**Background**

Parents of children from eight up want a toy that a child can finish at home and then watch at work. The product is a tumbling toy robot kit: a small walking figure with head, arms and legs that falls over and gets up again by itself. It is played with on smooth indoor floors such as wood, laminate and tile. The maker moulds plastic toys and assembles by hand.

**Goals**

- It walks forward, and after a fall onto its face or its back it stands up without help. It should manage this in most falls, within 10 seconds.
- The child completes it by hand, without glue, solder or a press.
- Cells are changed at home with nothing more than a coin.
- 100,000 kits a year.
- Works cost below 5 euros without cells, for a shop price near 20 euros.

**Constraints**

- Standing with its arms down, height up to 220 mm and width up to 125 mm.
- Mass up to 200 g with cells.
- Supply: 3 V from two AA cells (IEC LR6, at most 14.5 mm across and 50.5 mm long).
- A child will hold an arm or a leg while the robot runs. Nothing may break or grow hot.
- A cell put in the wrong way round must do no harm.
- Toy safety to EN 71 and EN 62115.
- The works has no line for electronics. Its assembly benches have small hand presses, screwdrivers and soldering irons.

# The design

I start with what getting up costs. I allow 175 g with cells: 34 g in the hips, 52 g above the waist, the rest in legs and feet. Lying face down, the robot has to fold and lift its hips, propped on head and toes, each about 100 mm from the waist. The head end then carries about 63 g, so the waist needs 0.063 × 9.81 × 0.10 − 0.052 × 9.81 × 0.05 = 0.036 N m. Straightening from a bow needs less: 0.052 × 9.81 × 0.05 = 0.026 N m. The arms should be able to push with the whole weight, 1.7 N.

**One motor, three jobs**

The obvious layout is a motor each for legs, waist and arms, with a tilt switch and a board. A size 130 motor weighs 17 g, so two more bring 175 g to 209 g, over the limit before they have any gears. The works can't build the board either. So there is one motor that always turns the same way, and a train that changes what it drives.

The motor lies across the hip frame. Its 8-tooth pinion drives a 40-tooth wheel on the waist axis itself, so that mesh keeps its distance at every fold. Two more stages, 9 to 40 and 9 to 19, lead to the selector shaft in the torso. At 9,700 rpm the selector turns at 9,700 × 8/40 × 9/40 × 9/19 = 207 rpm.

The selector carries pinion D, 8 teeth, and slides 4.8 mm. Out, D rolls over sector C (48 teeth on the full circle) and folds the torso, while the selector gear also turns the arms through two idlers. In, D turns gear A (48 teeth), which cranks the legs, and climbs the inside teeth of sector B (64 on the full circle), which straightens the torso. D runs out of teeth at both ends of the fold, so it needs no switch there. A spring throws the selector out. A needle that drops into a worm on the shaft screws it in again: 4.8 mm at a lead of 2 mm is 2.4 turns, or 0.7 s.

**A held limb**

From its free and rated speeds the motor would stall at 0.75 / (1 − 9,700/12,300) = 3.5 mN m. A fuse alone reacts too late to save the teeth. So the 40-tooth wheel is hollow and has 20 notches, and two spring arms on its pinion click past them at 2.3 mN m. The motor then gives about 0.5 mN m, a seventh of stall, and draws 0.45 A at most.

With 85 % efficiency the selector gets 2.3 × 9.38 × 0.85 = 18 mN m. That gives 0.11 N m for folding and 0.15 N m for rising, three and nearly six times the need. The arms are geared 20 : 1 from the selector, turn at 10 rpm and get about 0.29 N m after losses. At 89 mm reach that is 3.3 N against the robot's 1.7 N. Fold and arms share the selector, though: 0.036 / 6 + 1.7 × 0.089 / 16 = 0.0155 N m of its 0.018, so the clutch may slip at most 14 % early.

If one arm is held, the shoulder gear sees 0.29 / 0.010 = 29 N on teeth 3.1 mm wide, near what acetal stands for a short time. I therefore give the idlers and the shoulder gear fully rounded roots. The 2 mm shoulder shaft sees 16 × 290 / (π × 2³) = 185 MPa in torsion. The fist's 3.3 N, 43 mm outside the bearing, adds 32 × 142 / (π × 2³) = 181 MPa in bending, together 368 MPa by von Mises. That rules out plastic, and the steel wire's yield strength must be specified above it.

**Telling it that it has fallen**

A rod runs through the torso from front to back and stands out beyond both covers. Whichever side lands, the floor pushes it up to 2.8 mm, and its cam lifts the lever that holds the needle. The selector springs out and the robot folds. At full fold a 90 mm bar hanging from the same lever stands beyond the soles. The floor pushes it and sets the needle again. A sprung ball in two shallow cones holds the lever in either place. I estimate that 0.45 N trips the rod, and that the lying robot puts twice that on it; both are to be tested.

**Feet that go only forward**

The cells could sit in the torso. Their 46 g at 40 mm would add 0.018 N m to the 0.026 N m that straightening takes, and bring the centre of mass further over the toes as the body folds. So each foot holds one cell and is 66 mm long round it.

Each leg hangs on a crank pin of 4 mm throw and slides on a guide pin 31.9 mm from the crank axis. That lifts the foot 8 mm and swings the ankle about 2 × 4 × (82 − 31.9) / 31.9 = 12.6 mm. With plain soles the feet would slide back as easily as forward. A ratchet would need a pawl and spring in each foot. Instead the toe wheel's axle has one square end. While the foot slides ahead, that end turns in a wide hole. When the foot pushes back, the axle rolls 1 mm forward into a slot 2.0 mm high, which catches its 1.8 mm flats.

**What 100,000 a year asks of the pieces**

At this volume and price the plastic pieces are injection moulded. Cut brass gears would bear more, but ten of them don't fit a 5 euro toy. Gears, leg pins and sensors are acetal, which slides and springs well. Frame, gearbox, covers and limbs are ABS, with walls mostly of 1.2 to 1.5 mm and 0.6° of draft on the ribs and bosses. Legs are halves that close round the foot's pegs and the wires. One idler serves twice and one leg pin three times, which saves moulds.

Shafts are 2 mm steel, headed and knurled, so that gears press on. Where a gear sits in mid-shaft, a 2.6 mm collar lets its bore pass the other knurls. Bearings are greased moulded bores. Contacts and switch leaf are stamped phosphor bronze. Motor, screws, connector, fuses, detent ball, thrust washer and cell springs are bought.

The cells are in series, linked by a lead from foot to foot. Two 1.2 mm leads run inside each calf, and the motor leads meet in a two-pole plug behind the hips. A resettable fuse, 0.75 A hold, sits at each cell's minus pole. The clutch can't slip backward, so a reversed cell must not connect. Two ribs at each toe contact stand about 0.6 mm proud of it, and only the plus pole's nub reaches between them.

**Bench and kitchen table**

The bench builds the gearbox, closes the frame round the motor, joins both with the crank shaft, fits the right leg and screws sector C down. It also wires the feet and presses the arms' shaft together. The child pins on the left leg, clips in the long bar, lays in the arms, presses on chest, back and the rod's two tips, snaps on the head, loads the cells and joins the plug. A coin opens the soles.

**What the targets get**

- Height: met (limit 220 mm), about 199 mm over the fin as it stands and about 204 mm in mid-step; a raised arm reaches about 233 mm. Width: met (limit 125 mm), 112.4 mm over the arms.
- Mass: 175 g estimated, to be weighed.
- Supply: 3 V met, 2 × 1.5 V in series. A 50.5 mm cell fits the 25.25 + 26.7 = 51.95 mm up to the contact's plate. Across, the cradles leave 7.15 + 7.4 = 14.55 mm for 14.5 mm, too little for moulding scatter, so they must be cut deeper.
- Volume: moulding, heading and stamping suit 100,000 a year; the bench time is not costed.
- Getting up: to be tested. I expect about two falls in three within the time. On floors that grip it tends to somersault and try again.
- Walking: to be tested. I expect a few millimetres a second on slippery floors, and marking time on rougher ones.
- Finishing by hand: no step needs glue, solder or a press; a child's pressing force is to be tested.
- Cells with a coin: to be tested, at an estimated 15 N.
- Held limb: the clutch guards motor and train, but the shoulder teeth and the arm's rib come close to their limit. To be tested. Slipping puts up to 0.0023 × 203 = 0.5 W of heat into the clutch; how warm it gets isn't worked out yet and must be before release. An arm wrenched against the running train can still twist the shoulder shaft or break a tooth, so this isn't met yet: before release the shoulder gear needs a coupling to its shaft, still to be designed and tested, that slips first. The model still lacks this coupling.
- Reversed cell: not shown. The contact can sit 0.8 − 0.3 = 0.5 mm forward in its slot, which leaves 0.1 mm of the ribs' 0.6 mm. The slot must be narrowed.
- EN 71 and EN 62115: to be tested.
- Cost: not costed. One motor, no board, moulded gears and shared pieces serve it.

Some weak spots stay open. The worm needs a turn to free D, so a fold always runs to its end after the bar has met the floor. Switched on standing with the selector out, the robot bows right down and may topple; whether it then gets up belongs in the tests. A hard knock can bend the shoulder shaft or the long bar; both must be sized for a drop.

design.py (build123d, millimetres) builds the pieces and their assembly, and ends with product, the parts list, where each made piece names the folder of its shop programs. Its other words: bodies: what moves as one, the first standing still; joins: how the copies of a body hold; joints: a tree, each at 0 in the pose drawn; holds_by: the pair that keeps a setting, or hand, or load; flexible: thin and springy; stops: copies that meet at the end of a range; loops: pins that close a linkage; couples: gears, screws, belts and cables; followers: pushed along until they touch; rolls: how it runs on the floor; springs: their two ends; cables: drawn only; order: each copy with the way it comes from, and how far; show: about six seconds of the product at work; along: threaded on before the wire is fixed; pushed: stays until it is moved on; bends: pressed aside as the other moves; yearly: how many are made in a year; spec: the ratings, loads, sizes and flows of such a product; drives: what moves each axis; tools: tool points with their payload; balances: it walks, flies, swims or balances. Part 1 of 3:

FILE: design.py
"""Tumbling toy robot: one motor walks it, folds it at the waist, swings its arms and stands it up again."""
import functools
import math

from build123d import *

# The robot faces +y. Hips, gearbox and gears are drawn from the side, about the waist axis: X forward, Y up, Z to the robot's right.
# A pair of sizes is (from, to) along the piece's pull.

DRAFT = 0.6
WALL = 1.3
PLAY, SHAFT_PLAY = 0.2, 0.1  # of a running fit, on the diameter; of a steel shaft that carries teeth
GRIP, MOTOR_GRIP, PEG_GRIP, PIN_GRIP = 0.08, 0.05, 0.04, 0.02  # of a press fit, on the diameter: in acetal; on the motor's plain shaft; the frame's dowel; a knurled pin
RIB_GRIP, RIB_ROOM, RIB_ARC = 0.09, 0.25, 12  # a peg crushes six ribs, which take a fifth of a wider hole's round
SHAFT, COLLAR = 2, (2.6, 3)  # a knurled collar (diameter, length) seats what is pressed on in mid-shaft, so its bore clears the other knurls
SCREW, PILOT, SCREW_CLEAR, SCREW_HEAD, SCREW_BOSS = 2, 1.7, 2.3, 5, 4.4
SHORT_SCREW, LONG_SCREW, LEAF_SCREW = 8, 16, 5

# Teeth: (count, module, profile shift)
BACKLASH, HIP_BACKLASH, TOOTH_LEAD = 0.1, 0.2, 0.5  # pinion D has more, to slide into its three mates
MOTOR_TEETH = (8, 0.5, 0.4)
WHEEL_TEETH = (40, 0.5, -0.4)
PINION_TEETH = (9, 0.5, 0.4)
SELECTOR_TEETH = (19, 0.5, 0)
IDLER_TEETH = (34, 0.5, -0.5)
IDLER_PINION_TEETH = (11, 0.5, 0.5)
SHOULDER_TEETH = (40, 0.5, -0.5)  # 20 : 1 from the selector; faster arms throw the robot past its feet
ROUND_ROOTS = (IDLER_TEETH, IDLER_PINION_TEETH, SHOULDER_TEETH)  # these carry a held arm, so one arc joins their flanks
D_TEETH = (8, 0.6, 0.4)
A_TEETH = (48, 0.6, -0.4)  # gear A and sector C
B_TEETH = (64, 0.6, 0.4)  # inside teeth


def polar(radius, angle, about=(0, 0)):
    return about[0] + radius * math.cos(math.radians(angle)), about[1] + radius * math.sin(math.radians(angle))


def bearing(a, b):
    return math.degrees(math.atan2(b[1] - a[1], b[0] - a[0]))


def centres(a, b):
    """The distance between two gears in mesh."""
    return a[1] * ((a[0] + b[0]) / 2 + a[2] + b[2])


def idler_between(a, to_a, b, to_b):
    """The point so far from a and from b, to the left of the way from a to b."""
    span = math.dist(a, b)
    return polar(to_a, bearing(a, b) + math.degrees(math.acos((to_a**2 + span**2 - to_b**2) / (2 * to_a * span))), a)


# Where the shafts lie
WAIST = (0, 0)
MOTOR_AT, MOTOR_TILT = polar(centres(MOTOR_TEETH, WHEEL_TEETH), 214), 25
SELECTOR_ANGLE, ORBIT = 116, centres(D_TEETH, A_TEETH)
SELECTOR_AT = polar(ORBIT, SELECTOR_ANGLE)
LAY_AT = idler_between(WAIST, centres(PINION_TEETH, WHEEL_TEETH), SELECTOR_AT, centres(PINION_TEETH, SELECTOR_TEETH))
SHOULDER_AT = (-0.3, 46.8)
HIGH_IDLER_AT = polar(centres(IDLER_PINION_TEETH, SHOULDER_TEETH), -83, SHOULDER_AT)
LOW_IDLER_AT = idler_between(HIGH_IDLER_AT, centres(IDLER_PINION_TEETH, IDLER_TEETH), SELECTOR_AT, centres(SELECTOR_TEETH, IDLER_TEETH))
RUN_OFF, FOLD = 133.5, 134.5  # pinion D folds the waist so far that the arms can push the hips over the heels; the stop lies just beyond

# Motor, size 130
CAN_D, CAN_FLATS, CAN_L, END_CAP_L = 20.1, 15.1, 25, 5
NOSE_D, NOSE_L, TAIL_D, TAIL_L, MOTOR_SHAFT_L = 6.15, 1.7, 10, 2.3, 9.4
MOTOR_X = -10.5
TAG_Y, TAG_X = 5.5, MOTOR_X + CAN_L - 2
MOTOR_KEY = CAN_FLATS / 2 + 0.1  # from its axis to the frame's faces that keep it from turning

# Gears across the robot; those of the selector with pinion D out, on sector C
MOTOR_PINION_X = (-19.9, -15.7)
WHITE_X, WHITE_WEB, WHITE_HUB_D = (-19.5, -17.5, -12.4), 0.85, 4  # wheel, then pinion
CLUTCH_NOTCHES, CLUTCH_R, CLUTCH_SLIP = 20, (7.45, 8.1), 0.0023  # inside the white wheel: crests and roots, and the N m at which it slips
CLUTCH_ARM, CLUTCH_ARC, CLUTCH_NOSE = (5.8, 6.8), 108, (7.05, 1.8)  # the pinion's two spring arms: radii, length; their noses: radius, diameter
RED_X = (-17.1, -15.1, -7.2)
SELECTOR_GEAR_X, SELECTOR_HUB_D = (-9.3, -7.4, -4.4), 4.6  # wheel, then hub. Out, it also turns the idlers; drawn in, it leaves them and the arms hang
WORM_X, WORM_ROOT, WORM_TIP, WORM_LEAD, WORM_RIDGE = (4.4, 5.8, 11.7), 4.8, 6.3, 2, (1, 0.85)  # plain, then threaded; steep flanks hardly push the needle out
WORM_RUN_OUT = (180, 195)  # the ridge starts and ends blunt at these angles; the needle drops while it rides on the last quarter turn, which is flat
WORM_COLLAR_X = (WORM_X[0] + 1, WORM_X[0] + 1 + COLLAR[1])
D_X, WASHER = (22.5, 26.5), (2.1, 3.2, 0.5)
SELECTOR_SHAFT_X, SELECTOR_TRAVEL = (SELECTOR_GEAR_X[0], 30.6), 4.8
LOW_IDLER_X, IDLER_STEP, IDLER_FACE, IDLER_PINION_FACE, IDLER_POST = -7.3, 2, 1.6, 3.5, 3.7
IDLER_ROOM = 18.1  # the upper post's collar is cut back to this circle round the lower idler's teeth
IDLER_GATE_AT, IDLER_GATE_WELL = (4.8, 0), (2.4, 0.5)  # the gate's stub lies in a well (diameter, depth), clear of the other idler
SHOULDER_GEAR_X = (-14.3, -11.2, -9.3)  # wheel, then hub
SHOULDER_COLLAR_X = (SHOULDER_GEAR_X[0] + 1.5, SHOULDER_GEAR_X[0] + 1.5 + COLLAR[1])
A_X, A_HUB_X, PEG_D, PEG_END = (18.5, 20.5), 16.5, 3.2, 24
THROW, HUB_D = 4, 5.4
DISC_D, DISC_X, DISC_HUB_X = 20, (-25.2, -23.8), -19.7
CRANK_SHAFT_X, LAY_PIN_X, LAY_HEAD = (-25, 20.5), (RED_X[0] - PLAY, -1.5), (3.2, 0.8)

# Sectors
B_X, B_RIM, B_ARC = (18.2, 20.3, 21.2), (20.4, 24), (-27, 120)
B_LAST, C_LAST = SELECTOR_ANGLE - 8.6, SELECTOR_ANGLE + 8.9 - RUN_OFF  # the last tooth of each: pinion D leaves it so many degrees beyond
C_X, C_TOOTH_COUNT, C_PLAIN, C_HUB, C_HUB_END = (24.4, 26.4), 20, 27, (15.6, 18.4), 29
GUARD_X, GUARD_ARC, GUARD_T = (21.2, 26.4), (-27, 100), 1.7
SECTOR_SCREW_AT, SPIGOT, SPIGOT_LEAD = (18.6, -13), ((15.4, 23.2), (-15.3, -10.7)), 0.3  # both sectors sit on an oblong spigot, which takes their torque
SECTOR_FOOT = [(13, -9, 1), (24.8, -9, 1), (24.8, -17, 2), (13, -17, 1)]
C_ARM = [(0, -5.7), (12.2, -5.7), (13.4, -9), *SECTOR_FOOT[1:3], (11, -17), (0, -13.4)]
C_RIBS, C_RIB_T = [((8.2, -2), (11.4, -4.4)), ((11, -3.8), (12, -9.4)), ((6.6, -5.4), (16.4, -11.8)), ((-1, -8.6), (6, -14.6)), ((5.6, -14.5), (18, -16.1))], 1.5  # from the hub to the screw's boss
KEEPER, KEEPER_ANGLE, KEEPER_END = ((B_RIM[1] + 0.05, B_RIM[1] + 1.9), (-1.7, 1.7)), 119, 20  # a lug on the gearbox rides behind sector B and holds it against pinion D

# Hip frame
SEAM_X = 6.5
LEFT_CHEEK_X, RIGHT_CHEEK_X = (-12.2, -10.6), (14.7, 16.2)
LEFT_EAR_X, RIGHT_EAR_X = (-23, -21.6), (16.8, 18.2)
SHELF_TOP, SHELF_T, SHELF_Y, FLANGE_Y, FRAME_BOTTOM = -17.2, 1.9, (-9, -0.5), (-2.5, -0.8), -25
FRAME_WALL, FRAME_BEAD, FRAME_WINDOW = 1.5, ((0.7, -8.6), 2), (2, (-22.4, -20.6))
SADDLE_R, SADDLE_END = (HUB_D / 2 + 0.15, HUB_D / 2 + 1.4), -7.3  # the gearbox lies in it until the crank shaft is in
TIE_AT, DOWEL_AT, DOWEL_D = (-2.8, -16.7), (-3, FRAME_BOTTOM), 1.8
GUIDE_AT, SOCKET_D = (5, -31.5), 6.2
CHEEK = [(-17, SHELF_TOP - 0.3), (1.7, SHELF_TOP - 0.3), (4.5, -12), (6.5, 6.5, 6), (-3, 6.5, 6), (-18.5, -1, 7)]
LEFT_EAR = [(SHELF_Y[0], SHELF_TOP - 0.4), (9, SHELF_TOP - 0.4, 1), (11, -37, 4), (0, -37, 4), (SHELF_Y[0], -20)]
RIGHT_EAR = [(-12.5, SHELF_TOP - 0.4, 1), (9, SHELF_TOP - 0.4), (13, -9), (24.8, -9, 1), (24.8, -22, 2), (17, -22, 3), (15, -35, 3), (9, -39, 2), (0, -36, 3), (-8, -22), (-12.5, -22, 1)]
EAR_STRUT = [(1, SHELF_TOP - 0.4), (3, -2), (15, -11.8), (12.2, -14.9), (7.6, SHELF_TOP - 0.4)]  # ties the sectors' seat to the waist bearing
EAR_RIB, EAR_RIB_END = [(0.5, -17.7), (9.2, -17.7), (9.6, -17.2), (24.7, -17.2), (24.7, -19.8, 1), (14, -19.8), (11, -21.6), (0.5, -21.6)], 20.9
EAR_PAD, EAR_DIMPLES = [(14.5, -9.4), (23.4, -9.4, 1), (23.4, -15, 1.5), (14, -19, 2), (10.5, -16)], [(22, -11.2), (21.6, -14), (18.6, -15.8), (15.4, -16.8)]
WIRE_HOOK, WIRE_HOOK_END = [(-12.5, -18.2), (-12.5, -21.2), (-10.3, -21.2), (-10.3, -18.2)], 26

# Gearbox in the torso
CORE = [(-14.5, 4.5, 2), (-4, 4.5), (-4, -4, 3.9), (4, -4, 3.9), (4, 7.5), (9.5, 13, 2), (9.5, 38.5, 2), (-14.5, 38.5, 2)]
CORE_BACK, CORE_FRONT, CORE_WALL = -14.5, 9.5, 1.4
CORE_X, LID_T = (-7, 13.3), 1.2
REST_W = 2.4  # upright, a rib under the gearbox lies on the motor
HORN, HORN_X, HORN_OPEN = [(-4.5, 38), (5.5, 38), (3.6, 49.2, 1.2), (-3.4, 47.6, 1)], (CORE_X[0], -5.4), 110  # takes the shoulder gear's thrust
GEAR_CUP_X, GEAR_CUP_D = (-4.2, -3), (5.4, 8)
SPRING_CUP_X, SPRING_CUP_D = (11.8, 13.8), (3.4, 5.6)
COVER_PEGS, COVER_PEG_D, COVER_PEG_L, COVER_POST_D, COVER_BOSS = [(-2.2, 27), (6, 34)], 2.4, 3.8, 3.6, (4.8, 2.6)  # (x, height)
COVER_SEATS = (CORE_BACK - COVER_BOSS[1], CORE_FRONT + COVER_BOSS[1])
SPRING_D, SPRING_WIRE, SPRING_L, SPRING_FREE, SPRING_COILS = 2.9, 0.2, D_X[0] - WASHER[2] - SPRING_CUP_X[1], 14, 9  # 0.5 N with the selector out, 0.8 N drawn in
BRACKET, BRACKET_H = ((CORE_BACK, -3.6), (11.6, 18.3)), 1.6  # round that spring

# Fall sensor, and the lever that carries the needle
SENSOR_Z, SENSOR_D, SENSOR_Y, SENSOR_TRAVEL = 22.9, 2.8, (-37.5, 42), 2.8
TUBE_D, TUBE_Y = 6, (-21.5, 15.6)
SENSOR_SPRING_D, SENSOR_WIRE, SENSOR_L, SENSOR_FREE, SENSOR_COILS = 3.4, 0.2, 9, 12.5, 18  # light: about 0.45 N trips the sensor, and the lying robot puts 0.9 N on it
CAM_Y, CAM_W = (CORE_BACK + CORE_WALL + SENSOR_L, CORE_FRONT - CORE_WALL - SENSOR_TRAVEL), 3.6
CAM_TOP, CAM_DEPTH, CAM_RAMPS = 26, 2.1, (34, 30)  # the rear ramp is steeper, for the finger swings away from it; it never leaves the ramps, so the leg sensor can push it back down
CAM_ROOM = (CAM_Y[0] - SENSOR_TRAVEL, CAM_Y[1] + SENSOR_TRAVEL), (SENSOR_Z - CAM_W / 2 - 0.3, CAM_TOP + 2)
CAP_D, CAP_L, BALL_D, TIP_GRIP = 5, 8.5, 8.2, 6
BALL_HOOK = [(3, -1.6), (7, -1.6, 0.6), (7, 1.4, 0.6), (5.7, 1.4, 0.5), (5.7, 0), (3, 0)]  # (up, forward)
LEVER_AT, LEVER_PIVOT_D, LEVER_X, LEVER_SWING, LEVER_BOSS_X = (-10.5, 27.4), 2.4, (4.5, 6.5), 9, -4.5
FINGER_AT, FINGER_D = (sum(CAM_Y) / 2, 25), 1.8
HOOK_AT, HOOK_D = (5.6, 10.2), 2.2
LEVER = [
    (-12.5, 29.4, 1.9), (-12.5, 25.6, 1.9), (-3.4, 19.5), (-3.4, 12.2), (-5.9, 11, 1), (-5.9, 7.6, 1), (-2.48, 6.8),
    (-2.48, 3), (-1.19, 3),  # this tail meets the gearbox's walls at both ends of the swing
    (-1.1, 4.9), (2, 8), (7.4, 8.4, 1.7), (7.4, 12, 1.7), (2.2, 15, 2), (2.4, 26.8, 1.2), (-8.6, 29.4)]
DETENT_AT, DETENT_BALL, DETENT_BOSS = (-1.3, 10.4), 3, (5.4, 4.3)  # a sprung ball keeps the lever set or lifted
DIMPLES_D, DIMPLE_SLOPE = (4, 2.2), 30  # set and lifted; the wider cone goes on pressing the needle in while it rides in the worm
DETENT_SPRING_D, DETENT_WIRE, DETENT_L, DETENT_FREE, DETENT_COILS = 2.9, 0.2, 7.6, 9.4, 8  # 0.16 N; free, it ends flush with its boss
BALL_X = LEVER_X[0] + DIMPLES_D[1] / 2 * math.tan(math.radians(DIMPLE_SLOPE)) - DETENT_BALL / 2 / math.cos(math.radians(DIMPLE_SLOPE))
DETENT_SEAT_X = BALL_X - math.sqrt(DETENT_BALL**2 - (DETENT_SPRING_D - 2 * DETENT_WIRE) ** 2) / 2
LEVER_WINDOW = (2.2, CORE_FRONT + 1), (5.8, 20.2)
NEEDLE_D, NEEDLE_L, NEEDLE_TIP = 0.8, 6, SELECTOR_AT[0] + 1.5
NEEDLE_X = WORM_X[-1] - SELECTOR_TRAVEL + NEEDLE_D / 2
ROD_X, ROD_W, ROD_EYE, ROD_THROAT = (0.7, 3.5), 3, 4.8, 1.7
ROD_L = 90

# Covers: corners (x, height, fullness) of the outline that the shell rises from
TOP, TORSO_X = 57.4, 3  # the gears on the left put the middle of head and back to the right
BACK = [(TORSO_X + side * 26.2, height, 1.7) for side in (1, -1) for height in (TOP - 0.6, 20, -40)[::side]]
BACK_Y, BACK_CROWN = (6, -21), 27
BACK_EDGE = [(30, 70), (30, 32), (15.8, 24.6, 4), (15.2, 3.4, 13)]  # seen from behind, the right half
BACK_RIM = [(4, 70), (4, 53.5), (-1.5, 51), (-3.2, 48.5), (-3.2, 44.5), (2, 42.5), (-9, 30.5), (-9, -50)]  # seen from the side
CHEST = [(-15.8, TOP - 0.1, 5), (17, TOP - 0.1, 5), (17, 31, 0.8), (7, 12, 0.9), (-15.8, 12, 1.2)]
CHEST_Y = (0.8, 19.5)
CHEST_RIM = [(0, 70), (0, 54), (7, 50), (7, 43), (9.9, 41), (9.9, 0)]
BUMP_X, BUMP_R, BUMP_W, BUMP_EDGE = -12.75, 12.9, (7.4, 6.3), 1.6  # the hood over the shoulder gear: its width at the axis and at the rim
CATCH_X, BACK_RIB_X, CATCH_T = (-8.5, 13.6), (-8.5, 18.5), 1.6  # the back's ribs keep the shoulder shaft in the chest's catches, and the right one stops its sleeve
BAND_SLOTS, BAND_SLOT = (34, 38), (1.4, 12.4)  # between two slots in the chest's side stands the rubber band's hook
ROD_SLOT_TOP, ROD_NOTCH_TOP = 39, 21
NECK_RIB_X, NECK_RIB_H, NECK_RIB = 3.2, 2.8, [(0, TOP - 1.5), (0, TOP + 3), (14.7, TOP + 3), (16.6, TOP - 2.2), (14, TOP - 2.2)]  # the neck straddles two of them

# Head, about the middle of its ball
HEAD_AT, HEAD_R, HEAD_FLAT = (8.7, 75.8), 18.8, 14.6
HEAD_PIN_AT, HEAD_PIN_D, HEAD_AJAR, MOUTH = (-25.5, 1.4), 2.4, 2, 212
FIN = [(13.5, 11), (7.6, 25.5), (-9, 19.8), (-17.8, 5)]
HEAD_HOOK = [(-15.5, 8), (-15.5, 10.5), (-23.5, 7.5, 1), (-24.7, 1.4), (-26.1, 1.4), (-26.1, 4, 0.5), (-28.8, 3.8, 1.6), (-29.2, -2.9, 2.8), (-19.6, -2.9, 2.5), (-19.6, 0), (-18.2, 0)]
HEAD_HOOK_X, HEAD_PIN_GRIP = (1.4, 2.6), 0.55
HEAD_RIB = [(-15, -10.5), (-28, -0.5, 1), (-28, 3.8, 2.3), (-23, 3.8, 2.3), (-22.5, 0), (-18.2, 0)]
EAR, EAR_X = (6, 9.6), (20.2, 21.6)
NECK_X, NECK_Y, TONGUE_Y, BARB, NECK_PAD = (5.4, 6.8), (-7.8, 6.2), (-3, 2.6), 0.5, 2.5
NAPE_Y = (-9.3, -8.1)
TONGUE_ROOM = 0.9  # behind each tongue, for its barb to spring past

# Arm, about the shoulder as it hangs. A lobe: (middle, half width, half length, turn, height)
ARMS_X, ARM_X, ARM_T, DRUM_T = -2.1, 43.2, 13, 12.2
SHOULDER_R, RECESS_R, RECESS_Z, ARM_HUB, ARM_WALL = 14.3, 7.5, 8.8, 2, 1.2
ARM_RIB = [(0, -ARM_HUB), (10, -ARM_HUB), (13.2, 0.4), (15, 0.4), (15, 14), (0, 14)]  # (radius, height)
CREST, CREST_ANGLE = [(9, 5), (13.9, 5), (13.8, 9), (9, 12.7)], 65
UPPER_ARM = ((-5.8, -23), 13.2, 22, -16, 11.8)
ELBOW_AT, ELBOW_R = (-10.4, -43.2), 11.4
FOREARM = ((-0.8, -57.3), 12.5, 20, 35, 11.4)
FIST_AT, FIST_R, FIST_SLOT = (12, -75.8), 12.3, 1.6
SLEEVE_D, SLEEVE_X, SLEEVE_GRIP, DOG_R, DOG_D, DOG_REACH = 4.6, 21.4, 8, 5.6, 3.2, 2.6
SHOULDER_SHAFT_L, SHAFT_CAP_D = 112, 5.4
SHAFT_CAP_L = SHOULDER_SHAFT_L / 2 - ARM_X - RECESS_Z - PLAY

# Legs, about the crank pin: X forward, Y up, Z outward from the seam
LEFT_SEAM_X, RIGHT_SEAM_X, LEG_PLATE = -25.5, 21.3, 2.4
ANKLE_AT, ANKLE_MID, ANKLE_ROCK = (1.5, -82), -6, 7  # just enough to stand flat with one foot ahead
PIN_HEAD, PIN_SHANK, PIN_PLUG = (8, 10), (4.2, 3.1), (3.2, 5.2)
PIN_SEAT, PIN_BEAD, PIN_SLIT, PIN_FLATS, PIN_RAMP = 3.6, 3.6, 1.2, 2.2, 30  # the split plug clicks through its seat, and pulls out with about 12 N
LEFT_PLATE = [(-8, 7, 6), (-10.5, -18, 20), (-6, -42, 20), (-5.5, -62), (14, -64), (22, -52, 10), (22.5, -30, 20), (15, -4, 20), (6, 7, 6)]
RIGHT_PLATE = [(-6, 6, 5.5), (-6.5, -22, 20), (-4.5, -42, 20), (-4.5, -62), (14, -64), (22, -52, 10), (23, -27.2, 4), (14, -29, 6), (7, -26.5, 3), (6, 6, 5.5)]
HIP_BALL = ((-0.8, -13.3), 8.6, 8.6, 0, 12)
THIGH = ((11.5, -17), 7, 17, 14, 13)
KNEE = ((13.5, -28), 8.2, 13, 5, 13)
KNEE_BAND, KNEE_BAND_Y = ((13.3, -26), 9, 30, 0, 13.4), (-39, -29.5)
SHIN = ((12.6, -51), 9.4, 24, -5, 13.3)
SHIN_INSIDE = ((12.2, -56.5), 9, 17, -7, 6.5)
SHIN_FLAT = (*SHIN[:4], 2.6)
CALF = ((-3.5, -68), 9.8, 16.5, 0, 9.5)
INSTEP = ((5, -67), 9.5, 15, 0, 10)
INSTEP_INSIDE, CALF_INSIDE = (*INSTEP[:4], 7.4), (*CALF[:4], 8.5)
INSTEP_FULL = ((5, -64), 10.5, 17, 0, 8.2)  # the right one, under its facet
FACET_AT, FACET_TILT, FACET_FLOOR = (0, -58.2, 6), 48, 2.8  # a point on it; it falls toward the middle
LEG_PEGS, LEG_PEG_D = [(13.5, -53), (3.5, -61)], 2
WIRE_HOLE_AT, WIRE_HOLE_D = (-9.2, -56), 2.5  # the leg's halves close on both leads here, and take a pull off the solder
ARCH, ARCH_DROP, FORK_RIDGE = (15.6, 20.3), 7, (0.8, 0.3)
FORK = [(-13.5, 20), (-13.5, 10, 4), (-3.5, -6, 4), (3.5, -6, 4), (12, 10, 4), (12, 20)]
LOOP_AT, LOOP_W, LOOP_END, LOOP_SLOT = (4.5, -62), 11, 24, (4.2, 12.5, 21.8)

# Feet, about the ankle axis: X across, Y forward, Z up
FOOT, FOOT_MID, FOOT_BASE, SOLE_T = (15.5, 33, 24), -1.5, -13, 1.7
ANKLE_D, ANKLE_END = 3.2, 17.4
FOOT_HOLE_AT, FOOT_HOLE_D, CRADLES = (0, -3.5), 5.2, (-16, 7)
INSTEP_RIB, INSTEP_TOPS = (11, 17, 20.6), (11.55, 11.2)  # one at toe and heel; they meet the leg and end the rocking
LATCH_W, LATCH_Y, LATCH_Z, LATCH_ROOM = 5, (29.4, 30.5), -6.5, 28
LATCH_BARB, LATCH_RISE = 0.6, 0.5  # its underside slopes, so a coin prises it past the ledge with about 15 N
COIN_W, COIN_H = (17, 14), 2.2  # the wider notch marks the toe
CELL_D, CELL_L, CELL_Z = 14.3, 50.3, -5.5  # AA cell, IEC LR6
CONTACT_Y, CONTACT_W, CONTACT_Z, STRIP_T = 27, 9, (-12.7, -0.8), 0.3
SLOT_RIB_Y, SLOT_RIB_Z = (CELL_L / 2 - 0.7, CELL_L / 2 + 0.1), -8  # at toe and heel; the toe's pass only the plus pole's nub, for the clutch doesn't slip backward
CONTACT_H, CONTACT_EARS = CONTACT_Z[1] - CONTACT_Z[0], (15, 2.2)  # the wires are soldered to the ears
TONGUE_W, TONGUE_GAP, TONGUE_ROOT, TONGUE_TIP, TONGUE_BENDS, BEND_R = 3.6, 0.7, 2.2, 3.3, (14, 40), 0.6
CONTACT_BARB, CELL_SPRING_WIRE = (0.3, 7.5), 0.6
FUSE_AT, FUSE_D, FUSE_T, FUSE_PITCH = (-9.2, -10, -8.4), 6.9, 3, 5.1
WHEEL_AT, TYRE_D, WHEEL_D, WHEEL_W, AXLE_D, AXLE_SQUARE = (8, 22, -15.2), 5.6, 4, 3, 1.8, 1.8
AXLE_SLIDE, AXLE_SLOT_END = 1, 2.5  # both ends of the axle can roll forward, the square one into its slot
TYRE_STRETCH = 0.3
BUTTON_AT, BUTTON_D, BUTTON_SEAT, BUTTON_TRAVEL, STEM_X, STEM_T = (8, 18.5), 8, 7.6, 3.4, (5.8, 7.4, 10.5), 2.6
STEM_CREST_Z, STEM_NOTCH = (-1.35, -1.2), 0.45  # a crest between the notches for on and off; about 3 N takes the leaf over it
LEAF_X, LEAF_Y, LEAF_Z, LEAF_SCREW_AT = 8.45, (-6.5, 18.4), (-5, -0.6), (10.85, -4)
LEAF_TIP_Y, LEAF_TIP_Z = 16.4, (-4.1, -2.9)
LEAF_STOP_Y, LEAF_STOP_GAP = (15.9, 17), 0.4  # a rib over the leaf's tip takes a pull on the button
STEM_WEB_Y = LEAF_Y[1] + 0.4  # beyond the leaf's end a web ties the stem's toe to its crest
LEAF_TAB, LEAF_TAB_Z, LEAF_ROOT = (4.2, 5), LEAF_Z[0] - BEND_R, 2
STUD_D, STUD_Z, STUD_PRESS = 1.5, (-7.5, 2.5), 0.4  # the leaf is sprung against the stud
STUD_AT, STUD_BOSS_Z = (LEAF_X - STUD_D / 2 + STUD_PRESS, 13.5), -1.4

# Plug and socket of the motor lead
PLUG_AT, PLUG_PITCH = (16, -24, -10.5), 2.5
WIRE_D = 1.2

CRANK, FOOT_PITCH = 26.25, 3.35


def winding(corners):
    """1 if the corners run counter-clockwise, else -1."""
    return 1 if sum(a[0] * b[1] - a[1] * b[0] for a, b in zip(corners, corners[1:] + corners[:1])) > 0 else -1


def outline(corners):
    """A flat face through corners (x, y), or (x, y, radius) where they are rounded."""
    corners, ends = corners[::winding(corners)], []
    for before, (x, y, *radius), after in zip(corners[-1:] + corners[:-1], corners, corners[1:] + corners[:1]):
        at = Vector(x, y)
        back, on = ((Vector(*p[:2]) - at).normalized() for p in (before, after))
        half = math.acos(max(-1, back.dot(on))) / 2
        r = radius[0] if radius else 0
        ends.append((at + back * (r / math.tan(half)), at + (back + on).normalized() * (r / math.sin(half) - r) if r else None, at + on * (r / math.tan(half))))
    edges = []
    for (start, crest, end), following in zip(ends, ends[1:] + ends[:1]):
        edges += [Edge.make_three_point_arc(start, crest, end)] if crest else []
        edges += [Edge.make_line(end, following[0])] if (end - following[0]).length > 1e-6 else []
    return upward(Face(Wire(edges)))


def upward(face):
    return face if face.normal_at().Z > 0 else -face


def rectangle(xs, ys, radius=0):
    return outline([(xs[0], ys[0], radius), (xs[1], ys[0], radius), (xs[1], ys[1], radius), (xs[0], ys[1], radius)])


def sector(radii, angles):
    """A piece of a ring about the origin."""
    inner, outer = ([polar(r, a) for a in (angles[0], sum(angles) / 2, angles[1])] for r in radii)
    return upward(Face(Wire([Edge.make_three_point_arc(*outer), Edge.make_line(outer[2], inner[2]), Edge.make_three_point_arc(*inner[::-1]), Edge.make_line(inner[0], outer[0])])))


def inset(corners, wall):
    """The corners of an outline, one wall further in."""
    moved = []
    for before, (x, y, *rest), after in zip(corners[-1:] + corners[:-1], corners, corners[1:] + corners[:1]):
        a, b = (Vector(p[1] - q[1], q[0] - p[0]).normalized() * winding(corners) for p, q in ((before, (x, y)), ((x, y), after)))
        way = (a + b) * (wall / (1 + a.dot(b)))
        moved.append((x + way.X, y + way.Y, *rest))
    return moved


def about(middle, width):
    return middle - width / 2, middle + width / 2


def prism(face, z0, z1, draft=0, on=Plane.XY):
    """The face extruded from z0 to z1, narrowing by the draft."""
    way = Vector(0, 0, abs(z1 - z0))
    solid = Solid.extrude_taper(face, way, draft) if draft else Solid.extrude(face, way)
    return on * Pos(0, 0, z0) * (solid if z1 > z0 else solid.mirror(Plane.XY))


def rod(at, d, z0, z1, draft=0, on=Plane.XY):
    """A round bar from z0 to z1, narrowing by the draft."""
    base, length = Plane((*at, z0), x_dir=(0.6, 0.8, 0), z_dir=(0, 0, z1 - z0)), abs(z1 - z0)
    return on * (Solid.make_cone(d / 2, d / 2 - length * math.tan(math.radians(draft)), length, base) if draft else Solid.make_cylinder(d / 2, length, base))


def turned(profile, at=(0, 0), on=Plane.XY):
    """The profile (radius, z) revolved about Z."""
    return on * Pos(*at) * Rot(0, 0, 53) * Solid.revolve(Plane.XZ * outline(profile), 360, Axis.Z)


def dome(corners, height, blunt, wall=0, crown=None):
    """A smooth shell's body: it rises with draft from a rounded outline to its crown. Fullness and bluntness: 0.71 an ellipse, 5 nearly square. With a wall: the room inside."""
    corners, height = inset(corners, wall), height - math.copysign(wall, height)
    spots = [Vector(*c[:2]) for c in corners]
    crown = Vector(*crown) if crown else sum(spots, Vector()) / len(spots)
    middles = [(a + b) / 2 for a, b in zip(spots[-1:] + spots[:-1], spots)]
    lean, up = abs(height) * math.tan(math.radians(2 * DRAFT)) / min((m - crown).length for m in middles), Vector(0, 0, height)
    faces, rim = [], []
    for start, corner, end, (_, _, full) in zip(middles, spots, middles[1:] + middles[:1], corners):
        net = [[p, p + (crown - p) * lean + up, crown + up] for p in (start, corner, end)]
        faces.append(Face.make_bezier_surface(net, [[w, w * blunt, w] for w in (1, full, 1)]))
        rim.append(Edge.make_bezier(start, corner, end, weights=[1, full, 1]))
    return Solid(Shell([*faces, Face(Wire(rim))]))


def lobe(size, wall=0, blunt=0.9, full=0.71):
    middle, across, along, turn, height = size
    corners = [(across, along, full), (-across, along, full), (-across, -along, full), (across, -along, full)]
    return Pos(*middle) * Rot(0, 0, turn) * dome(corners, height, blunt, wall)


def gear(teeth, toothed=None, plain=0, inside=False):
    """An involute gear's outline, a tooth on +X. toothed: the arc that has teeth; the rest has the diameter plain. inside: the hole of a ring gear."""
    count, module, shift = teeth
    pitch, angle = count * module / 2, math.radians(20)
    base = pitch * math.cos(angle)
    root, tip = pitch + module * (shift - (0.85 if inside else 1.25)), pitch + module * (shift + (1.25 if inside else 0.9 if count < 11 else 1))
    lash = HIP_BACKLASH - BACKLASH / 2 if teeth in (A_TEETH, B_TEETH) else BACKLASH / 2
    thick = module * (math.pi / 2 + 2 * shift * math.tan(angle)) + (lash if inside else -lash)

    def half(r):
        roll = math.acos(min(base / r, 1))
        return math.degrees(thick / (2 * pitch) + math.tan(angle) - angle - math.tan(roll) + roll)

    start = root if root > base - 0.1 else base
    radii = [start, (start + tip) / 2, tip]
    turns = [360 / count * (k - count // 2) for k in range(count)]
    turns = [t for t in turns if not toothed or toothed[0] <= t <= toothed[1]]
    edges = []
    for turn, following in zip(turns, turns[1:] + [turns[0] + 360]):
        rising, falling = ([polar(r, turn + side * half(r)) for r in radii[::-side]] for side in (-1, 1))
        edges += [Edge.make_three_point_arc(*rising), Edge.make_line(rising[2], falling[0]), Edge.make_three_point_arc(*falling)]
        gap = [falling[2], polar(root, turn + half(start)), polar(root, following - half(start)), polar(start, following - half(start))]
        bare = following - turn > 1.5 * 360 / count
        if bare or teeth in ROUND_ROOTS:
            edges += [Edge.make_three_point_arc(gap[0], polar(plain / 2 if bare else root, (turn + following) / 2), gap[3])]
        else:
            edges += [Edge.make_line(a, b) for a, b in zip(gap, gap[1:]) if math.dist(a, b) > 1e-6]
    return upward(Face(Wire(edges)))


def cut(*tools):
    for tool in tools:
        add(tool, mode=Mode.SUBTRACT)


def bore(at, d, z0, z1, on=Plane.XY, lead=0.3, draft=0):
    """A hole from z0 to z1, with a lead-in at z0."""
    way, end = math.copysign(lead, z1 - z0), d / 2 - abs(z1 - z0) * math.tan(math.radians(draft))
    return turned([(0, z0), (d / 2 + lead, z0), (d / 2, z0 + way), (end, z1), (0, z1)], at, on)


def ribbed_bore(at, d, z0, z1, on=Plane.XY):
    """The hole for a peg of diameter d: six ribs grip it, and give where the sizes scatter."""
    start, radii = z0 + math.copysign(0.5, z1 - z0), ((d - RIB_GRIP) / 2, d)
    return bore(at, d + RIB_ROOM, z0, z1, on, 0.15) - [prism(Pos(*at) * sector(radii, about(60 * k, RIB_ARC)), start, 2 * z1 - z0, on=on) for k in range(6)]


def collar_bore(z0, step, z1):
    """Pressed on a shaft's collar from z0 up to the step; beyond, it clears the shaft."""
    return [bore(WAIST, COLLAR[0] - GRIP, z0, step, lead=0.2), rod(WAIST, SHAFT + PLAY, z0, z1)]


def bar_between(a, b, width):
    """A flat face of that width from a to b."""
    return Pos(*a) * Rot(0, 0, bearing(a, b)) * rectangle((0, math.dist(a, b)), about(0, width))


def pin_socket(at, z0, z1):
    """For a leg pin: the seat, then room for the bead."""
    step = z0 + math.copysign(PIN_SEAT, z1 - z0)
    return [bore(at, PIN_PLUG[0] + 0.04, z0, z1), rod(at, PIN_BEAD + 0.3, step, z1)]


def pilot(at, z0, z1, lead=0.3):
    """The hole for a thread-forming screw."""
    return bore(at, PILOT, z0, z1, lead=lead, draft=DRAFT)


def peg(at, d, z0, z1, on=Plane.XY, lead=0.3, draft=0):
    """A peg from z0 to z1, with a lead-in at z1."""
    way, end = math.copysign(lead, z1 - z0), d / 2 - abs(z1 - z0) * math.tan(math.radians(draft))
    return turned([(0, z0), (d / 2, z0), (end, z1 - way), (end - lead, z1), (0, z1)], at, on)


FORWARD = Plane((0, 0, 0), x_dir=(0, 0, -1), z_dir=(1, 0, 0))  # in a side view: sketches (-x, height), extruded forward; in a rear view: (forward, height), to the right
ACROSS = Plane.YZ  # in an upright view: sketches (forward, height), extruded to the right
SENSOR_AXIS = (-CORE_X[1], SENSOR_Z)


# ---------------------------------------------------------------- gears

def make_motor_pinion():
    with BuildPart() as pinion:
        add(prism(gear(MOTOR_TEETH), *MOTOR_PINION_X))
        cut(bore(WAIST, SHAFT - MOTOR_GRIP, *MOTOR_PINION_X[::-1], lead=0.15))
    return pinion.part


def make_white_gear():
    """The outer half of the slip clutch: it clicks past the pinion's arms when a limb is held, so no tooth breaks and the motor runs on."""
    start, end, _ = WHITE_X
    notches = [polar(CLUTCH_R[1 - k % 2], 180 * k / CLUTCH_NOTCHES - CLUTCH_ARC) for k in range(2 * CLUTCH_NOTCHES)]
    with BuildPart() as wheel:
        add(prism(gear(WHEEL_TEETH), start, end))
        cut(prism(outline(notches), start + WHITE_WEB, end), bore(WAIST, WHITE_HUB_D + SHAFT_PLAY, start + WHITE_WEB, start, lead=0.15))
    return wheel.part


def make_white_pinion():
    """The inner half: the wheel drags its two arms by their noses."""
    start, end, top = WHITE_X
    arms = (start + WHITE_WEB + 0.05, end)
    with BuildPart() as pinion:
        add(prism(gear(PINION_TEETH), end, top))
        add(rod(WAIST, WHITE_HUB_D + 3, *arms))
        add(peg(WAIST, WHITE_HUB_D, arms[0], start, lead=0.15))
        for turn in (Rot(0, 0, 0), Rot(0, 0, 180)):
            add(turn * prism(rectangle((0, CLUTCH_ARM[1] - 0.4), (0, 2.2)), *arms))
            add(turn * prism(sector(CLUTCH_ARM, (-CLUTCH_ARC - 4, 21)), *arms))
            add(turn * rod(polar(CLUTCH_NOSE[0], -CLUTCH_ARC), CLUTCH_NOSE[1], *arms))
        cut(bore(WAIST, SHAFT + SHAFT_PLAY, top, start, lead=0.2))
    return pinion.part


def make_red_gear():
    start, end, top = RED_X
    with BuildPart() as wheel:
        add(prism(gear(WHEEL_TEETH), start, end))
        add(prism(gear(PINION_TEETH), end, top))
        cut(turned([(2.7, start), (2.8, start + 0.4), (3.5, start + 0.4), (3.6, start)]))  # ring round the hub
        cut(bore(WAIST, SHAFT + SHAFT_PLAY, start, top))
    return wheel.part


def make_selector_gear():
    start, end, hub = SELECTOR_GEAR_X
    with BuildPart() as wheel:
        add(prism(gear(SELECTOR_TEETH), start, end))
        add(turned([(0, start), (5.4, start), (5.4, end - 0.35), (4.4, end), (0, end)]), mode=Mode.INTERSECT)  # chamfered teeth slide into the idler's
        add(rod(WAIST, SELECTOR_HUB_D, end, hub))
        cut(bore(WAIST, SHAFT - GRIP, hub, start))
    return wheel.part


def make_pinion_d():
    with BuildPart() as pinion:
        add(prism(gear(D_TEETH), *D_X))
        add(turned([(0, D_X[0]), (2.4, D_X[0]), (3.3, D_X[0] + TOOTH_LEAD), (3.3, D_X[1] - TOOTH_LEAD), (2.4, D_X[1]), (0, D_X[1])]), mode=Mode.INTERSECT)  # chamfered teeth slide into mesh
        cut(bore(WAIST, SHAFT - GRIP, *D_X, lead=0.15))
    return pinion.part


def make_worm():
    """Right-handed: turning as the motor drives it, it screws itself in past the needle.
    The needle then drops behind its flat end, deeper than the groove, and the spring holds that closed face against it."""
    start, thread, end = WORM_X
    root, tip = (width / 2 for width in WORM_RIDGE)
    ridge = Plane.XZ * outline([(WORM_ROOT / 2 - 0.3, -root), (WORM_TIP / 2, -tip), (WORM_TIP / 2, tip), (WORM_ROOT / 2 - 0.3, root)])
    turn = Solid.sweep(ridge, Wire([Edge.make_helix(WORM_LEAD, WORM_LEAD, WORM_ROOT / 2)]), is_frenet=True)
    with BuildPart() as worm:
        add(rod(WAIST, WORM_ROOT - 0.3, start - WORM_LEAD, end + WORM_LEAD))
        for k in range(4):
            add(Pos(0, 0, end - (k + 0.5) * WORM_LEAD) * turn)
        cut(rod(WAIST, WORM_TIP + 1, thread, start - 2 * WORM_LEAD), rod(WAIST, WORM_TIP + 1, end, end + 2 * WORM_LEAD))
        cut(prism(sector((1, WORM_TIP), (WORM_RUN_OUT[0] - 100, WORM_RUN_OUT[0])), thread, thread + 0.6), prism(sector((1, WORM_TIP), (WORM_RUN_OUT[1], WORM_RUN_OUT[1] + 100)), end - 0.6, end))
        add(rod(WAIST, WORM_ROOT, start, end))
        cut(*collar_bore(start, WORM_COLLAR_X[1], end))
    return worm.part


def make_idler():
    with BuildPart() as idler:
        add(prism(gear(IDLER_TEETH), 0, -IDLER_FACE))
        add(prism(gear(IDLER_PINION_TEETH), -IDLER_FACE, -IDLER_FACE - IDLER_PINION_FACE))
        cut(bore(WAIST, IDLER_POST + SHAFT_PLAY, 0, -IDLER_FACE - IDLER_PINION_FACE))
        cut(rod(IDLER_GATE_AT, IDLER_GATE_WELL[0], 0, -IDLER_GATE_WELL[1], 30))
    return idler.part


def make_shoulder_gear():
    with BuildPart() as wheel:
        add(prism(gear(SHOULDER_TEETH), *SHOULDER_GEAR_X[:2]))
        add(rod(WAIST, HUB_D, *SHOULDER_GEAR_X[1:]))
        cut(turned([(2.8, SHOULDER_GEAR_X[1]), (2.9, SHOULDER_GEAR_X[1] - 1.1), (7, SHOULDER_GEAR_X[1] - 1.1), (7.1, SHOULDER_GEAR_X[1])]))  # web
        cut(*collar_bore(SHOULDER_GEAR_X[2], SHOULDER_COLLAR_X[0], SHOULDER_GEAR_X[0]))
    return wheel.part


def make_gear_a():
    with BuildPart() as wheel:
        add(Rot(0, 0, C_LAST - CRANK) * prism(gear(A_TEETH), *A_X))
        add(rod(WAIST, HUB_D, A_X[0], A_HUB_X))
        add(rod((THROW, 0), PEG_D + 2, A_X[1], RIGHT_SEAM_X - PLAY))
        add(peg((THROW, 0), PEG_D, A_X[1], PEG_END))  # the right leg hooks on here
        cut(bore(WAIST, SHAFT - GRIP, A_HUB_X, A_X[1]))
    return wheel.part


def make_crank_disc():
    """The socket opposite gear A's peg is for walking, the other for dancing."""
    with BuildPart() as disc:
        add(rod(WAIST, DISC_D, *DISC_X))
        add(rod(WAIST, HUB_D + 0.4, DISC_X[1], DISC_HUB_X, DRAFT))
        for angle in (180, 90):
            add(rod(polar(THROW, angle), SOCKET_D, DISC_X[1], DISC_HUB_X - 0.3, DRAFT))
            cut(*pin_socket(polar(THROW, angle), DISC_X[0], DISC_HUB_X))
        cut(bore(WAIST, SHAFT - GRIP, DISC_HUB_X, DISC_X[0]))
    return disc.part


def meshed(phase, driver, follower, a, b):
    """The angle at which the follower at b stands, if the driver at a stands at phase."""
    line = bearing(a, b)
    return line + 180 + 180 / follower[0] - (phase - line) * driver[0] / follower[0]


D_PHASE = meshed(C_LAST, A_TEETH, D_TEETH, WAIST, SELECTOR_AT)
B_END = B_LAST + 180 / B_TEETH[0]  # the middle of the gap behind its last tooth


def spigot(play=0):
    return rectangle(*((low - play / 2, high + play / 2) for low, high in SPIGOT), 1)


def make_sector_b():
    """Inside teeth: pinion D climbs back along them and straightens the torso, until it runs out under the plain tail."""
    with BuildPart() as ring:
        add(prism(sector((B_RIM[0] - 2, B_RIM[0] + 1), (B_ARC[0], B_END)), *B_X[:2]))
        cut(Rot(0, 0, B_END) * prism(gear(B_TEETH, inside=True), *B_X[:2]))
        add(prism(sector(B_RIM, B_ARC), B_X[0], B_X[2]))
        add(prism(outline(SECTOR_FOOT), B_X[0], B_X[2]))
        cut(prism(spigot(0.04), B_X[0], B_X[2]))
    return ring.part

def make_sector_c():
    """Outside teeth: pinion D rolls forward over them and folds the torso, until it runs out at the front."""
    with BuildPart() as wheel:
        add(Rot(0, 0, C_LAST) * prism(gear(A_TEETH, (0, (C_TOOTH_COUNT - 1) * 360 / A_TEETH[0]), C_PLAIN), *C_X))
        add(prism(outline(C_ARM), *C_X))
        add(rod(WAIST, C_HUB[1], C_X[1], C_HUB_END))
        add(prism(sector(B_RIM, GUARD_ARC), *C_X))
        add(prism(sector((B_RIM[1] - GUARD_T, B_RIM[1]), GUARD_ARC), C_X[0], GUARD_X[0], DRAFT))
        add(rod(SECTOR_SCREW_AT, SCREW_HEAD + 2.8, C_X[1], C_HUB_END + 0.4))
        add(prism(outline(SECTOR_FOOT), C_X[0], GUARD_X[0], DRAFT))
        for a, b in C_RIBS:
            add(prism(bar_between(a, b, C_RIB_T), C_X[1], C_HUB_END))
        cut(rod(WAIST, C_HUB[0], C_X[0], C_HUB_END, -DRAFT))
        cut(rod(SECTOR_SCREW_AT, SCREW_HEAD + 0.4, C_X[1] - 0.6, C_HUB_END + 0.4, -DRAFT), rod(SECTOR_SCREW_AT, SCREW_CLEAR, *C_X))
        cut(prism(spigot(-GRIP), RIGHT_EAR_X[1], C_X[0], DRAFT))  # tight on the spigot's taper, so it can't swing out of mesh
        cut(prism(spigot(2 * SPIGOT_LEAD), GUARD_X[0], GUARD_X[0] + 2 * SPIGOT_LEAD, 45))
    return wheel.part


def shaft(start, end, d=SHAFT, collar=None):
    with BuildPart() as wire:
        with Locations((0, 0, (start + end) / 2)):
            Cylinder(d / 2, end - start)
        chamfer(wire.edges().filter_by(GeomType.CIRCLE), 0.2)
        if collar:
            add(rod(WAIST, COLLAR[0], *collar))
    return wire.part


def make_crank_shaft():
    return shaft(*CRANK_SHAFT_X)


def make_lay_pin():
    """Its head keeps the red gear on."""
    (start, end), (d, height) = LAY_PIN_X, LAY_HEAD
    with BuildPart() as pin:
        add(peg(WAIST, SHAFT, start, end, lead=0.2))
        add(peg(WAIST, d, start, start - height, lead=0.2))
    return pin.part


def make_selector_shaft():
    return shaft(*SELECTOR_SHAFT_X, collar=WORM_COLLAR_X)


def make_shoulder_shaft():
    return shaft(*about(ARMS_X, SHOULDER_SHAFT_L), collar=SHOULDER_COLLAR_X)


def coil(d, wire, length):
    with BuildPart() as spring:
        add(rod(WAIST, d, 0, length))
        cut(rod(WAIST, d - 2 * wire, 0, length))
    return spring.part


def make_spring():
    return coil(SPRING_D, SPRING_WIRE, SPRING_L)


def make_sensor_spring():
    return coil(SENSOR_SPRING_D, SENSOR_WIRE, SENSOR_L)


def make_detent_spring():
    return coil(DETENT_SPRING_D, DETENT_WIRE, DETENT_L)


def make_needle():
    return shaft(0, NEEDLE_L, NEEDLE_D)


# ---------------------------------------------------------------- hip frame

def beam(ear, cheek):
    """Shelf and flange of one half, from its ear to the seam: the top is drafted from the cheek, all else from the ear."""
    sections = []
    for x in (ear, cheek, SEAM_X):
        s, top = (abs(x - start) * math.tan(math.radians(DRAFT)) for start in (ear, cheek))
        (back, front), (rear, fore), under = (SHELF_Y[0] + s, SHELF_Y[1] - s), (FLANGE_Y[0] + s, FLANGE_Y[1] - s), SHELF_TOP - SHELF_T + s
        corners = [(back, SHELF_TOP - top), (front, SHELF_TOP - top), (front, under), (fore, under), (fore, FRAME_BOTTOM), (rear, FRAME_BOTTOM), (rear, under), (back, under)]
        sections.append(Pos(0, 0, x) * outline(corners).outer_wire())
    return Solid.make_loft(sections, ruled=True)


def by_the_flat(out, along):
    """A point so far outside the motor's front flat, and so far up along it."""
    return rotated((MOTOR_KEY + out, along), MOTOR_TILT, MOTOR_AT)


def front_wall():
    """It rises from the shelf, and leans back over the motor's flat."""
    knee = by_the_flat(0, -6.7)
    return outline([(SHELF_Y[1] - FRAME_WALL - 0.1, SHELF_TOP - 1), (SHELF_Y[1] - 0.1, SHELF_TOP - 1), (knee[0] + FRAME_WALL, knee[1]), by_the_flat(FRAME_WALL, -3.2), by_the_flat(0, -3.2), (*knee, 0.6)])


def frame_half(ear_x, cheek_x, ear, leg_x, motor_d):
    """ear_x and cheek_x: (outer, inner) faces."""
    inward = math.copysign(1, SEAM_X - ear_x[1])
    with BuildPart() as half:
        add(prism(outline(CHEEK), *cheek_x))
        add(prism(outline(ear), *ear_x[::-1], DRAFT))
        add(beam(ear_x[1], cheek_x[1]))
        add(prism(front_wall(), cheek_x[1], SEAM_X, DRAFT))
        add(rod(*FRAME_BEAD, cheek_x[1], SEAM_X, DRAFT))
        add(rod(TIE_AT, SCREW_BOSS, cheek_x[1], SEAM_X, DRAFT))
        add(rod(DOWEL_AT, DOWEL_D + 2.6, ear_x[1], SEAM_X, DRAFT))
        add(rod(GUIDE_AT, SOCKET_D, ear_x[0], leg_x, DRAFT))
        add(rod(GUIDE_AT, SOCKET_D, ear_x[1], ear_x[1] + 1.8 * inward))
        cut(*pin_socket(GUIDE_AT, leg_x, ear_x[1] + 1.8 * inward))
        cut(bore(WAIST, SHAFT + SHAFT_PLAY, max(cheek_x), min(cheek_x)), bore(MOTOR_AT, motor_d + 0.1, *cheek_x[::-1]))
    return half.part


def make_left_frame():
    gusset = [(-LEFT_EAR_X[1] - 0.4, SHELF_TOP - 0.6), (-LEFT_CHEEK_X[0], SHELF_TOP - 0.6), (-LEFT_CHEEK_X[0], -11), (-LEFT_CHEEK_X[0] + 0.6, -11)]
    with BuildPart() as frame:
        add(frame_half(LEFT_EAR_X, LEFT_CHEEK_X, LEFT_EAR, LEFT_SEAM_X + 0.3, NOSE_D))
        add(prism(outline(gusset), -3, 0, on=FORWARD) & prism(rectangle((SHELF_Y[1] - 1.7, SHELF_Y[1] - 0.3), (-20, -10)), LEFT_CHEEK_X[0], LEFT_EAR_X[1], DRAFT))
        add(prism(outline([by_the_flat(*p) for p in ((0, -4), (1.25, -4), (1.25, 5.5), (0, 5.5))]), LEFT_CHEEK_X[1], SADDLE_END, DRAFT))  # keys the motor
        add(prism(sector(SADDLE_R, (215, 360)), LEFT_CHEEK_X[1], SADDLE_END, DRAFT))
        cut(prism(rectangle((-5, 1), FRAME_WINDOW[1]), SEAM_X, SEAM_X - FRAME_WINDOW[0]))
        add(peg(DOWEL_AT, DOWEL_D, SEAM_X, SEAM_X + 3))
        cut(pilot(TIE_AT, SEAM_X, SEAM_X - 9))
    return frame.part


def make_right_frame():
    with BuildPart() as frame:
        add(frame_half(RIGHT_EAR_X[::-1], RIGHT_CHEEK_X[::-1], RIGHT_EAR, RIGHT_SEAM_X - 0.3, TAIL_D))
        add(prism(outline(WIRE_HOOK), RIGHT_EAR_X[1], WIRE_HOOK_END, DRAFT))
        add(prism(outline(EAR_STRUT), RIGHT_CHEEK_X[0], RIGHT_EAR_X[1]))
        add(prism(outline(EAR_RIB), RIGHT_EAR_X[1], EAR_RIB_END))
        add(prism(outline(EAR_PAD), RIGHT_EAR_X[0], RIGHT_EAR_X[0] - 0.25))
        cut(*(rod(at, 1.1, RIGHT_EAR_X[0] - 0.25, RIGHT_EAR_X[0] + 0.25) for at in EAR_DIMPLES))
        add(prism(spigot(), RIGHT_EAR_X[1], C_X[0] - PLAY, DRAFT))
        cut(pilot(SECTOR_SCREW_AT, C_X[0] - PLAY, RIGHT_EAR_X[0] + 0.5), bore(DOWEL_AT, DOWEL_D - PEG_GRIP, SEAM_X, SEAM_X + 4))
        cut(rod(TIE_AT, SCREW_CLEAR + 0.1, SEAM_X, RIGHT_EAR_X[1], DRAFT), rod(TIE_AT, SCREW_HEAD + 0.4, RIGHT_CHEEK_X[1], EAR_RIB_END))
    return frame.part


# ---------------------------------------------------------------- gearbox

def sensor_way():
    """The room for the fall sensor and its two springs."""
    return [rod(SENSOR_AXIS, SENSOR_D + PLAY, TUBE_Y[0] - 1, TUBE_Y[1] + 1, on=FORWARD), rod(SENSOR_AXIS, SENSOR_SPRING_D + 0.4, CAM_Y[0] - SENSOR_L, CAM_Y[1] + SENSOR_L, on=FORWARD)]


def core_room(wall=CORE_WALL):
    return outline([(x, y, max(r[0] - wall, 0.6)) if r else (x, y) for x, y, *r in inset(CORE, wall)])


def lever_window():
    """The leg sensor swings in here; its floor keeps the sensor's eye on the lever."""
    return prism(rectangle(*LEVER_WINDOW), CORE_X[1] + 1, ROD_X[0] - 0.4, DRAFT)


def horn():
    """Its slot opens along the teeth's flanks, so their thrust doesn't lift the shaft out."""
    slot = Pos(*SHOULDER_AT) * Rot(0, 0, HORN_OPEN) * rectangle((-(SHAFT + SHAFT_PLAY) / 2, 8), about(0, SHAFT + SHAFT_PLAY), 1)
    return prism(outline(HORN), *HORN_X) - prism(slot, *HORN_X)


def cover_holes(seat):
    return [ribbed_bore((-x, z), COVER_PEG_D, seat, seat - math.copysign(COVER_BOSS[1] + CORE_WALL + 0.3, seat), FORWARD) for x, z in COVER_PEGS]


def cam_pocket():
    """Its ends are the fall sensor's stops."""
    return prism(rectangle(*CAM_ROOM), CORE_X[1] - 1, CORE_X[1] + CAM_W / 2 + PLAY)


def needle_hole(start=-4):
    return rod((-NEEDLE_X, SELECTOR_AT[1]), NEEDLE_D - PIN_GRIP, start, NEEDLE_TIP + NEEDLE_L, on=FORWARD)


def make_core():
    floor, rim = CORE_X[0] + WALL, CORE_X[1]
    with BuildPart() as box:
        add(prism(outline(CORE), rim, CORE_X[0], DRAFT))
        add(rod(SENSOR_AXIS, TUBE_D, *TUBE_Y, on=FORWARD) & prism(rectangle((-30, 30), (0, 40)), 0, rim))
        add(prism(rectangle(about(MOTOR_AT[0], REST_W), (MOTOR_AT[1] + CAN_D / 2, CORE[0][1] + 1)), rim, CORE_X[0], DRAFT))
        add(horn())
        for x, z in COVER_PEGS:
            add(rod((-x, z), COVER_BOSS[0], *COVER_SEATS, on=FORWARD))
        cut(prism(core_room(), rim, floor, DRAFT), *sensor_way())
        add(rod(DETENT_AT, DETENT_BOSS[0], floor, DETENT_BOSS[1], DRAFT))
        cut(bore(DETENT_AT, DETENT_BALL + PLAY, DETENT_BOSS[1], DETENT_SEAT_X - DETENT_L, lead=0.1, draft=DRAFT))
        add(rod(SELECTOR_AT, GEAR_CUP_D[1], floor, GEAR_CUP_X[1], DRAFT))
        for at, wall in ((LAY_AT, CORE[0][1] + 0.8), (HIGH_IDLER_AT, CORE[-1][1] - 0.8)):
            add(rod(at, SCREW_BOSS + 0.2, floor, rim, DRAFT))
            add(prism(rectangle(about(at[0], SCREW_BOSS - 0.6), sorted((at[1], wall))), floor, rim, DRAFT))  # ties the boss to the wall
            cut(pilot(at, rim, rim - SHORT_SCREW))
        add(rod(LOW_IDLER_AT, SCREW_BOSS, floor, floor + 4.6, DRAFT))
        add(rod(LEVER_AT, 4.6, floor, LEVER_BOSS_X))
        add(rod(WAIST, HUB_D, CORE_X[0], LEFT_CHEEK_X[1] + PLAY, DRAFT))
        add(rod(HIGH_IDLER_AT, IDLER_POST + 1.4, CORE_X[0], LOW_IDLER_X - IDLER_STEP + PLAY) - rod(LOW_IDLER_AT, IDLER_ROOM, CORE_X[0], LOW_IDLER_X - IDLER_STEP))
        for k, at in enumerate((LOW_IDLER_AT, HIGH_IDLER_AT)):
            end = idler_screw_x(k)
            add(peg(at, IDLER_POST, CORE_X[0], end, lead=0.2, draft=DRAFT))
            cut(pilot(at, end, end + SHORT_SCREW + 0.8, lead=0.2))
        cut(rod(SELECTOR_AT, GEAR_CUP_D[0], GEAR_CUP_X[0], CORE_X[0], -DRAFT), bore(SELECTOR_AT, SHAFT + SHAFT_PLAY, *GEAR_CUP_X[::-1], lead=0.2))
        cut(bore(LAY_AT, SHAFT - PIN_GRIP, CORE_X[0], LAY_PIN_X[1], lead=0.2), bore(WAIST, SHAFT + SHAFT_PLAY, floor, LEFT_CHEEK_X[1] + PLAY))
        cut(bore(LEVER_AT, LEVER_PIVOT_D + PLAY, LEVER_BOSS_X, CORE_X[0], lead=0.2))
        cut(lever_window())
        for seat in COVER_SEATS:
            cut(*cover_holes(seat))
    return box.part


def idler_screw_x(k):
    return LOW_IDLER_X - k * IDLER_STEP - IDLER_FACE - IDLER_PINION_FACE - PLAY


def make_lid():
    inner, outer = CORE_X[1], CORE_X[1] + LID_T
    cam_y, cam_z = CAM_ROOM
    with BuildPart() as lid:
        add(prism(outline(CORE), inner, outer))
        add(rod(SENSOR_AXIS, TUBE_D, *TUBE_Y, on=FORWARD) & prism(rectangle((-30, 30), (0, 40)), inner, 20))
        add(prism(rectangle((cam_y[0] - 1.1, CORE_FRONT), (cam_z[0] - 1.1, cam_z[1] + 1.1)), outer, inner + TUBE_D / 2 + 0.1))  # hood over the cam
        add(prism(rectangle((CORE_BACK, CORE_BACK + 1.2), (7, SENSOR_Z)), outer, outer + BRACKET_H))
        for z in BRACKET[1]:
            add(prism(rectangle(BRACKET[0], about(z, 1)), outer, outer + BRACKET_H))
        add(Rot(0, 0, KEEPER_ANGLE) * prism(rectangle(*KEEPER), outer, KEEPER_END, DRAFT))
        add(rod(SELECTOR_AT, SPRING_CUP_D[1], inner, SPRING_CUP_X[0]))
        for ys, zs in (((-11, -4), (35.9, 37)), ((-2.4, -1.4), (3, 6)), ((5.5, 6.5), (29.5, 37))):
            add(prism(rectangle(ys, zs), inner, inner - 1.2))  # tabs that locate it in the box
        cut(*sensor_way(), cam_pocket())
        cut(rod(SELECTOR_AT, SPRING_CUP_D[0], SPRING_CUP_X[1], outer + 2), bore(SELECTOR_AT, SHAFT + SHAFT_PLAY, *SPRING_CUP_X))
        cut(bore(WAIST, SHAFT + SHAFT_PLAY, outer, inner), bore(LEVER_AT, LEVER_PIVOT_D + PLAY, inner, 20, lead=0.2))
        cut(*(rod(at, SCREW_CLEAR, inner, outer) for at in (LAY_AT, HIGH_IDLER_AT)))
    return lid.part
